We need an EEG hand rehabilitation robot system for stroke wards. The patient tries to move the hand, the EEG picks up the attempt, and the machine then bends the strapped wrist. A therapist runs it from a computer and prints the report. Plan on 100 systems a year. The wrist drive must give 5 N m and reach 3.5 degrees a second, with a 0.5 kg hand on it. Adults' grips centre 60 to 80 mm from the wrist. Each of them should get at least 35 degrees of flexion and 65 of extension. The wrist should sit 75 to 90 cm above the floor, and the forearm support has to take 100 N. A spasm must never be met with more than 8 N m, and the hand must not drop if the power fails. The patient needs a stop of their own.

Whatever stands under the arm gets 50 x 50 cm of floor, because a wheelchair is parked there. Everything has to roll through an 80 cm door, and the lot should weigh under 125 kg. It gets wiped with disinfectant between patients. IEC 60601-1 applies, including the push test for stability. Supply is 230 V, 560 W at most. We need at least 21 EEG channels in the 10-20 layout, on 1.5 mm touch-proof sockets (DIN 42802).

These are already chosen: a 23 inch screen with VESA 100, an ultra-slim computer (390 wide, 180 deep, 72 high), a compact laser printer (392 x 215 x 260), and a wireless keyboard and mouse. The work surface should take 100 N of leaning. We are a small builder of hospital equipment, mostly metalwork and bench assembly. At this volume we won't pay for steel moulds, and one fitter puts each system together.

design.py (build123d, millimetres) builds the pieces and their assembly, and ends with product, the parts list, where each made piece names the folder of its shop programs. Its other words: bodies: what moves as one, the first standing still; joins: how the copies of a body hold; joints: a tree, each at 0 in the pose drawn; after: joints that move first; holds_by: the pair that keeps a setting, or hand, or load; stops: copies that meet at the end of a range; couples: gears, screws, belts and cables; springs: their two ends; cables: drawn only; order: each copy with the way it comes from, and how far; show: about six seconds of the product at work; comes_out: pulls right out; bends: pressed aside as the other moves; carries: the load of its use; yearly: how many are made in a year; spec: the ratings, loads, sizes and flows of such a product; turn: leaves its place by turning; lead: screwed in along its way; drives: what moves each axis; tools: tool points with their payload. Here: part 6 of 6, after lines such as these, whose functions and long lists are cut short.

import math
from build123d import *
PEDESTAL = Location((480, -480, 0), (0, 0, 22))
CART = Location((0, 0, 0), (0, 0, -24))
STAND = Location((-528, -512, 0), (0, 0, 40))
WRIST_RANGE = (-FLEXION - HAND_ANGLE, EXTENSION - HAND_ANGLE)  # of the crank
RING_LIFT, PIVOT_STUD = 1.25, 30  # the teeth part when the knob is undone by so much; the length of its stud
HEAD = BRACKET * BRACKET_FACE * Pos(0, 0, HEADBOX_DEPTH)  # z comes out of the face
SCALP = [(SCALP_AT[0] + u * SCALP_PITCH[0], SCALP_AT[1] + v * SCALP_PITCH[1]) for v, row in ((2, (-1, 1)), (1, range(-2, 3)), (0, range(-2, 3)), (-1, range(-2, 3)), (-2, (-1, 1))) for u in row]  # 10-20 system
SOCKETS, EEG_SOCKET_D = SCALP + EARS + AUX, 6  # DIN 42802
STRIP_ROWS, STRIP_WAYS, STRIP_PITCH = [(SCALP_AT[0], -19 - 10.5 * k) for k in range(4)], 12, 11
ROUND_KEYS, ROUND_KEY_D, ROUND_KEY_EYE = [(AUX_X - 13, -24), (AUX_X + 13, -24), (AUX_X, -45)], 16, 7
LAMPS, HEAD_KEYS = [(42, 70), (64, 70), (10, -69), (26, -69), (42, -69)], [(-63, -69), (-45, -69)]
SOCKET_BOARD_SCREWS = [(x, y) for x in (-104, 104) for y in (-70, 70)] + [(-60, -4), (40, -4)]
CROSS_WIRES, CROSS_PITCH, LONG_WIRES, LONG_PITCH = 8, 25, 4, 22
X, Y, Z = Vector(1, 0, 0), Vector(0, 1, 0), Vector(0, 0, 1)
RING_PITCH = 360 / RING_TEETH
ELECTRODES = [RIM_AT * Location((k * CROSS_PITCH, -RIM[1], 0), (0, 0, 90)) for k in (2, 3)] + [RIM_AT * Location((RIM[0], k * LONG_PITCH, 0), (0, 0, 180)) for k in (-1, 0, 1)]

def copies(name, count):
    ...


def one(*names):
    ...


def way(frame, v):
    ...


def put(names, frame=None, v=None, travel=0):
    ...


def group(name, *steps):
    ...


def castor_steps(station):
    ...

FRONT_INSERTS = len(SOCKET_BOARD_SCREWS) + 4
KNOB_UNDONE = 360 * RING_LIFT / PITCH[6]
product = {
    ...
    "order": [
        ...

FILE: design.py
        group("worktop tray set", put("Worktop tray-1"), put(copies("Hanger stud", 4) + copies("Tray grommet", 2) + copies("Panel standoff", 4), CART, Z, 80), put(copies("Standoff screw", 4), CART, -Z, 25),
              put("Panel board-1", CART, Z, 60), put(copies("Panel board screw", 4), CART, Z, 60)),
        group("cart", put("Cart base-1"), *castor_steps("Cart"), put(copies("Tread", 2) + one("Main column"), CART, Z, 20), put(copies("Main column screw", 4), CART, -Z, 220),
              put("Column grommet-1", CART, Y, 200), put("Column grommet-2", CART, -Y, 420),
              put("@printer tray set", CART, -Y, 420), put(copies("Tray post screw", 2), CART, Z, 650), put(copies("Printer tray screw", 4), CART, -Y, 450),
              put("Isolating transformer-1", CART, Y, 200), put(copies("Transformer screw", 4), CART, Y, 220),
              put("Head plate-1", CART, Z, 20), put(copies("Head plate screw", 4) + one("Plate grommet"), CART, Z, 35), put("@worktop tray set", CART, Z, 30), put(copies("Worktop rib", 2), CART, Z, 70), put(copies("Worktop tray screw", 4), CART, Z, 80),
              put("Handle-1", CART, -Y, 160), {"put": copies("Handle screw", 4), "path": [way(CART, 25 * Y), way(CART, 40 * Z)]},
              put("@worktop set", CART, Z, 80), put(copies("Worktop screw", 4), CART, -Z, 30), {"put": ["@carrier set"], "path": [way(CART, -15 * Z), way(CART, -520 * Y)]}, put(copies("Hanger nut", 4), CART, -Z, 150),
              put("@riser", CART, Z, 110), put(copies("Monitor foot screw", 4), CART, Z, 60),
              put("@monitor set", CART, -Y, 560), put(copies("Friction washer", 2), CART, Z, 200), put(["Tilt bolt-1", "Tilt stop screw-1"], CART, -X, 280), put(["Tilt bolt-2", "Tilt stop screw-2"], CART, X, 280),
              {"put": ["Tilt nut-1"], "path": [way(CART, 37 * X), way(CART, 200 * Z)]}, {"put": ["Tilt nut-2"], "path": [way(CART, -37 * X), way(CART, 200 * Z)]},
              put(one("Computer", "Computer bezel", "Computer button"), CART, -Y, 320), put(one("Printer", "Printer front", "Printer well", "Printer display"), CART, -Y, 520), put(one("Keyboard", "Mouse"), CART, Z, 540)),
        group("sockets", put("Socket board-1"), put(copies("Electrode socket", len(SOCKETS)) + copies("Socket strip", len(STRIP_ROWS)) + copies("Round key", len(ROUND_KEYS)) + copies("White key", len(HEAD_KEYS)) + copies("Lamp", len(LAMPS)), HEAD, Z, 20)),
        group("face", put("Headbox front-1"), put(copies("Front insert", FRONT_INSERTS), HEAD, -Z, 30), put("@sockets", HEAD, -Z, 40), put(copies("Socket board screw", len(SOCKET_BOARD_SCREWS)), HEAD, -Z, 30), put("Overlay-1", HEAD, Z, 10)),
        group("amplifier", put("Amplifier board-1"), put("Shield-1", HEAD, Z, 10)),
        group("headbox", put("Headbox back-1"), put(copies("Headbox insert", 4) + one("Round socket"), HEAD, -Z, 20), put(copies("Amplifier insert", 4) + one("Round socket nut"), HEAD, Z, 30), put("@amplifier", HEAD, Z, 30), put(copies("Amplifier screw", 4), HEAD, Z, 20),
              put("@face", HEAD, Z, 15), put(copies("Shell screw", 4), HEAD, -Z, 35)),
        group("head", put("Pole cap-1"), put("Head bracket-1", STAND, Z, 15), put(copies("Bracket screw", 2), STAND, Z, 90), put("@headbox", HEAD, Z, 40), put(copies("Headbox screw", 4), HEAD, -Z, 90)),
        group("pole set", put("Pole-1"), put("Pole plug-1", STAND, -Z, 30)),
        group("basket", put("Basket rim-1"), put(copies("Cross wire", CROSS_WIRES), STAND, -Z, 20), put(copies("Long wire", LONG_WIRES), STAND, Z, 130), put("Basket plate-1", STAND, -Y, 20)),
        group("stand", put("Star base-1"), *castor_steps("Stand"), put("@pole set", STAND, Z, 40), put("Pole bolt-1", STAND, -Z, 140), put("@basket", STAND, Y, 240), put("Pole band-1", STAND, -Y, 260), put(copies("Band screw", 2), STAND, -Y, 260),
              put("@head", STAND, Z, 70), put("Head knob-1", STAND, Y, 220), put(copies("Electrode plug", len(SCALP)), HEAD, Z, 160), put(copies("Electrode", len(ELECTRODES)), STAND, Z, 520)),
        put("@cart"),
        put("@motion unit", PEDESTAL, X, 900),
        put("@stand", STAND, -Y, 900),
    ],
    "show": [
        {"move": {"lower lever": KNOB_UNDONE, "upper knob": KNOB_UNDONE}, "seconds": 0.4},
        {"move": {"rest lift.slide": -RING_LIFT, "rest tilt.slide": RING_LIFT}, "seconds": 0.2},
        {"move": {"rest slide": -25, "rest lift.turn": RING_PITCH, "rest tilt.turn": -RING_PITCH, "grip reach": -25, "monitor lift": 40, "monitor tilt": -6}, "seconds": 1},
        {"move": {"rest lift.slide": 0, "rest tilt.slide": 0}, "seconds": 0.2},
        {"move": {"lower lever": 0, "upper knob": 0}, "seconds": 0.4},
        {"move": {"wrist": WRIST_RANGE[1] - 5}, "seconds": 1.2},
        {"move": {"wrist": WRIST_RANGE[0] + 5}, "seconds": 2},
        {"move": {"wrist": 0}, "seconds": 1},
    ],
    "spec": {
        "grams": 95000,
        "volts": 230,
        "watts": 560,
        "mates": [["Monitor yoke-1", "VESA 100"]],
        "loads": [{"joint": "wrist", "newton_metres": 6.8}, {"joint": "rest lift.turn", "newton_metres": 25}],
    },
}
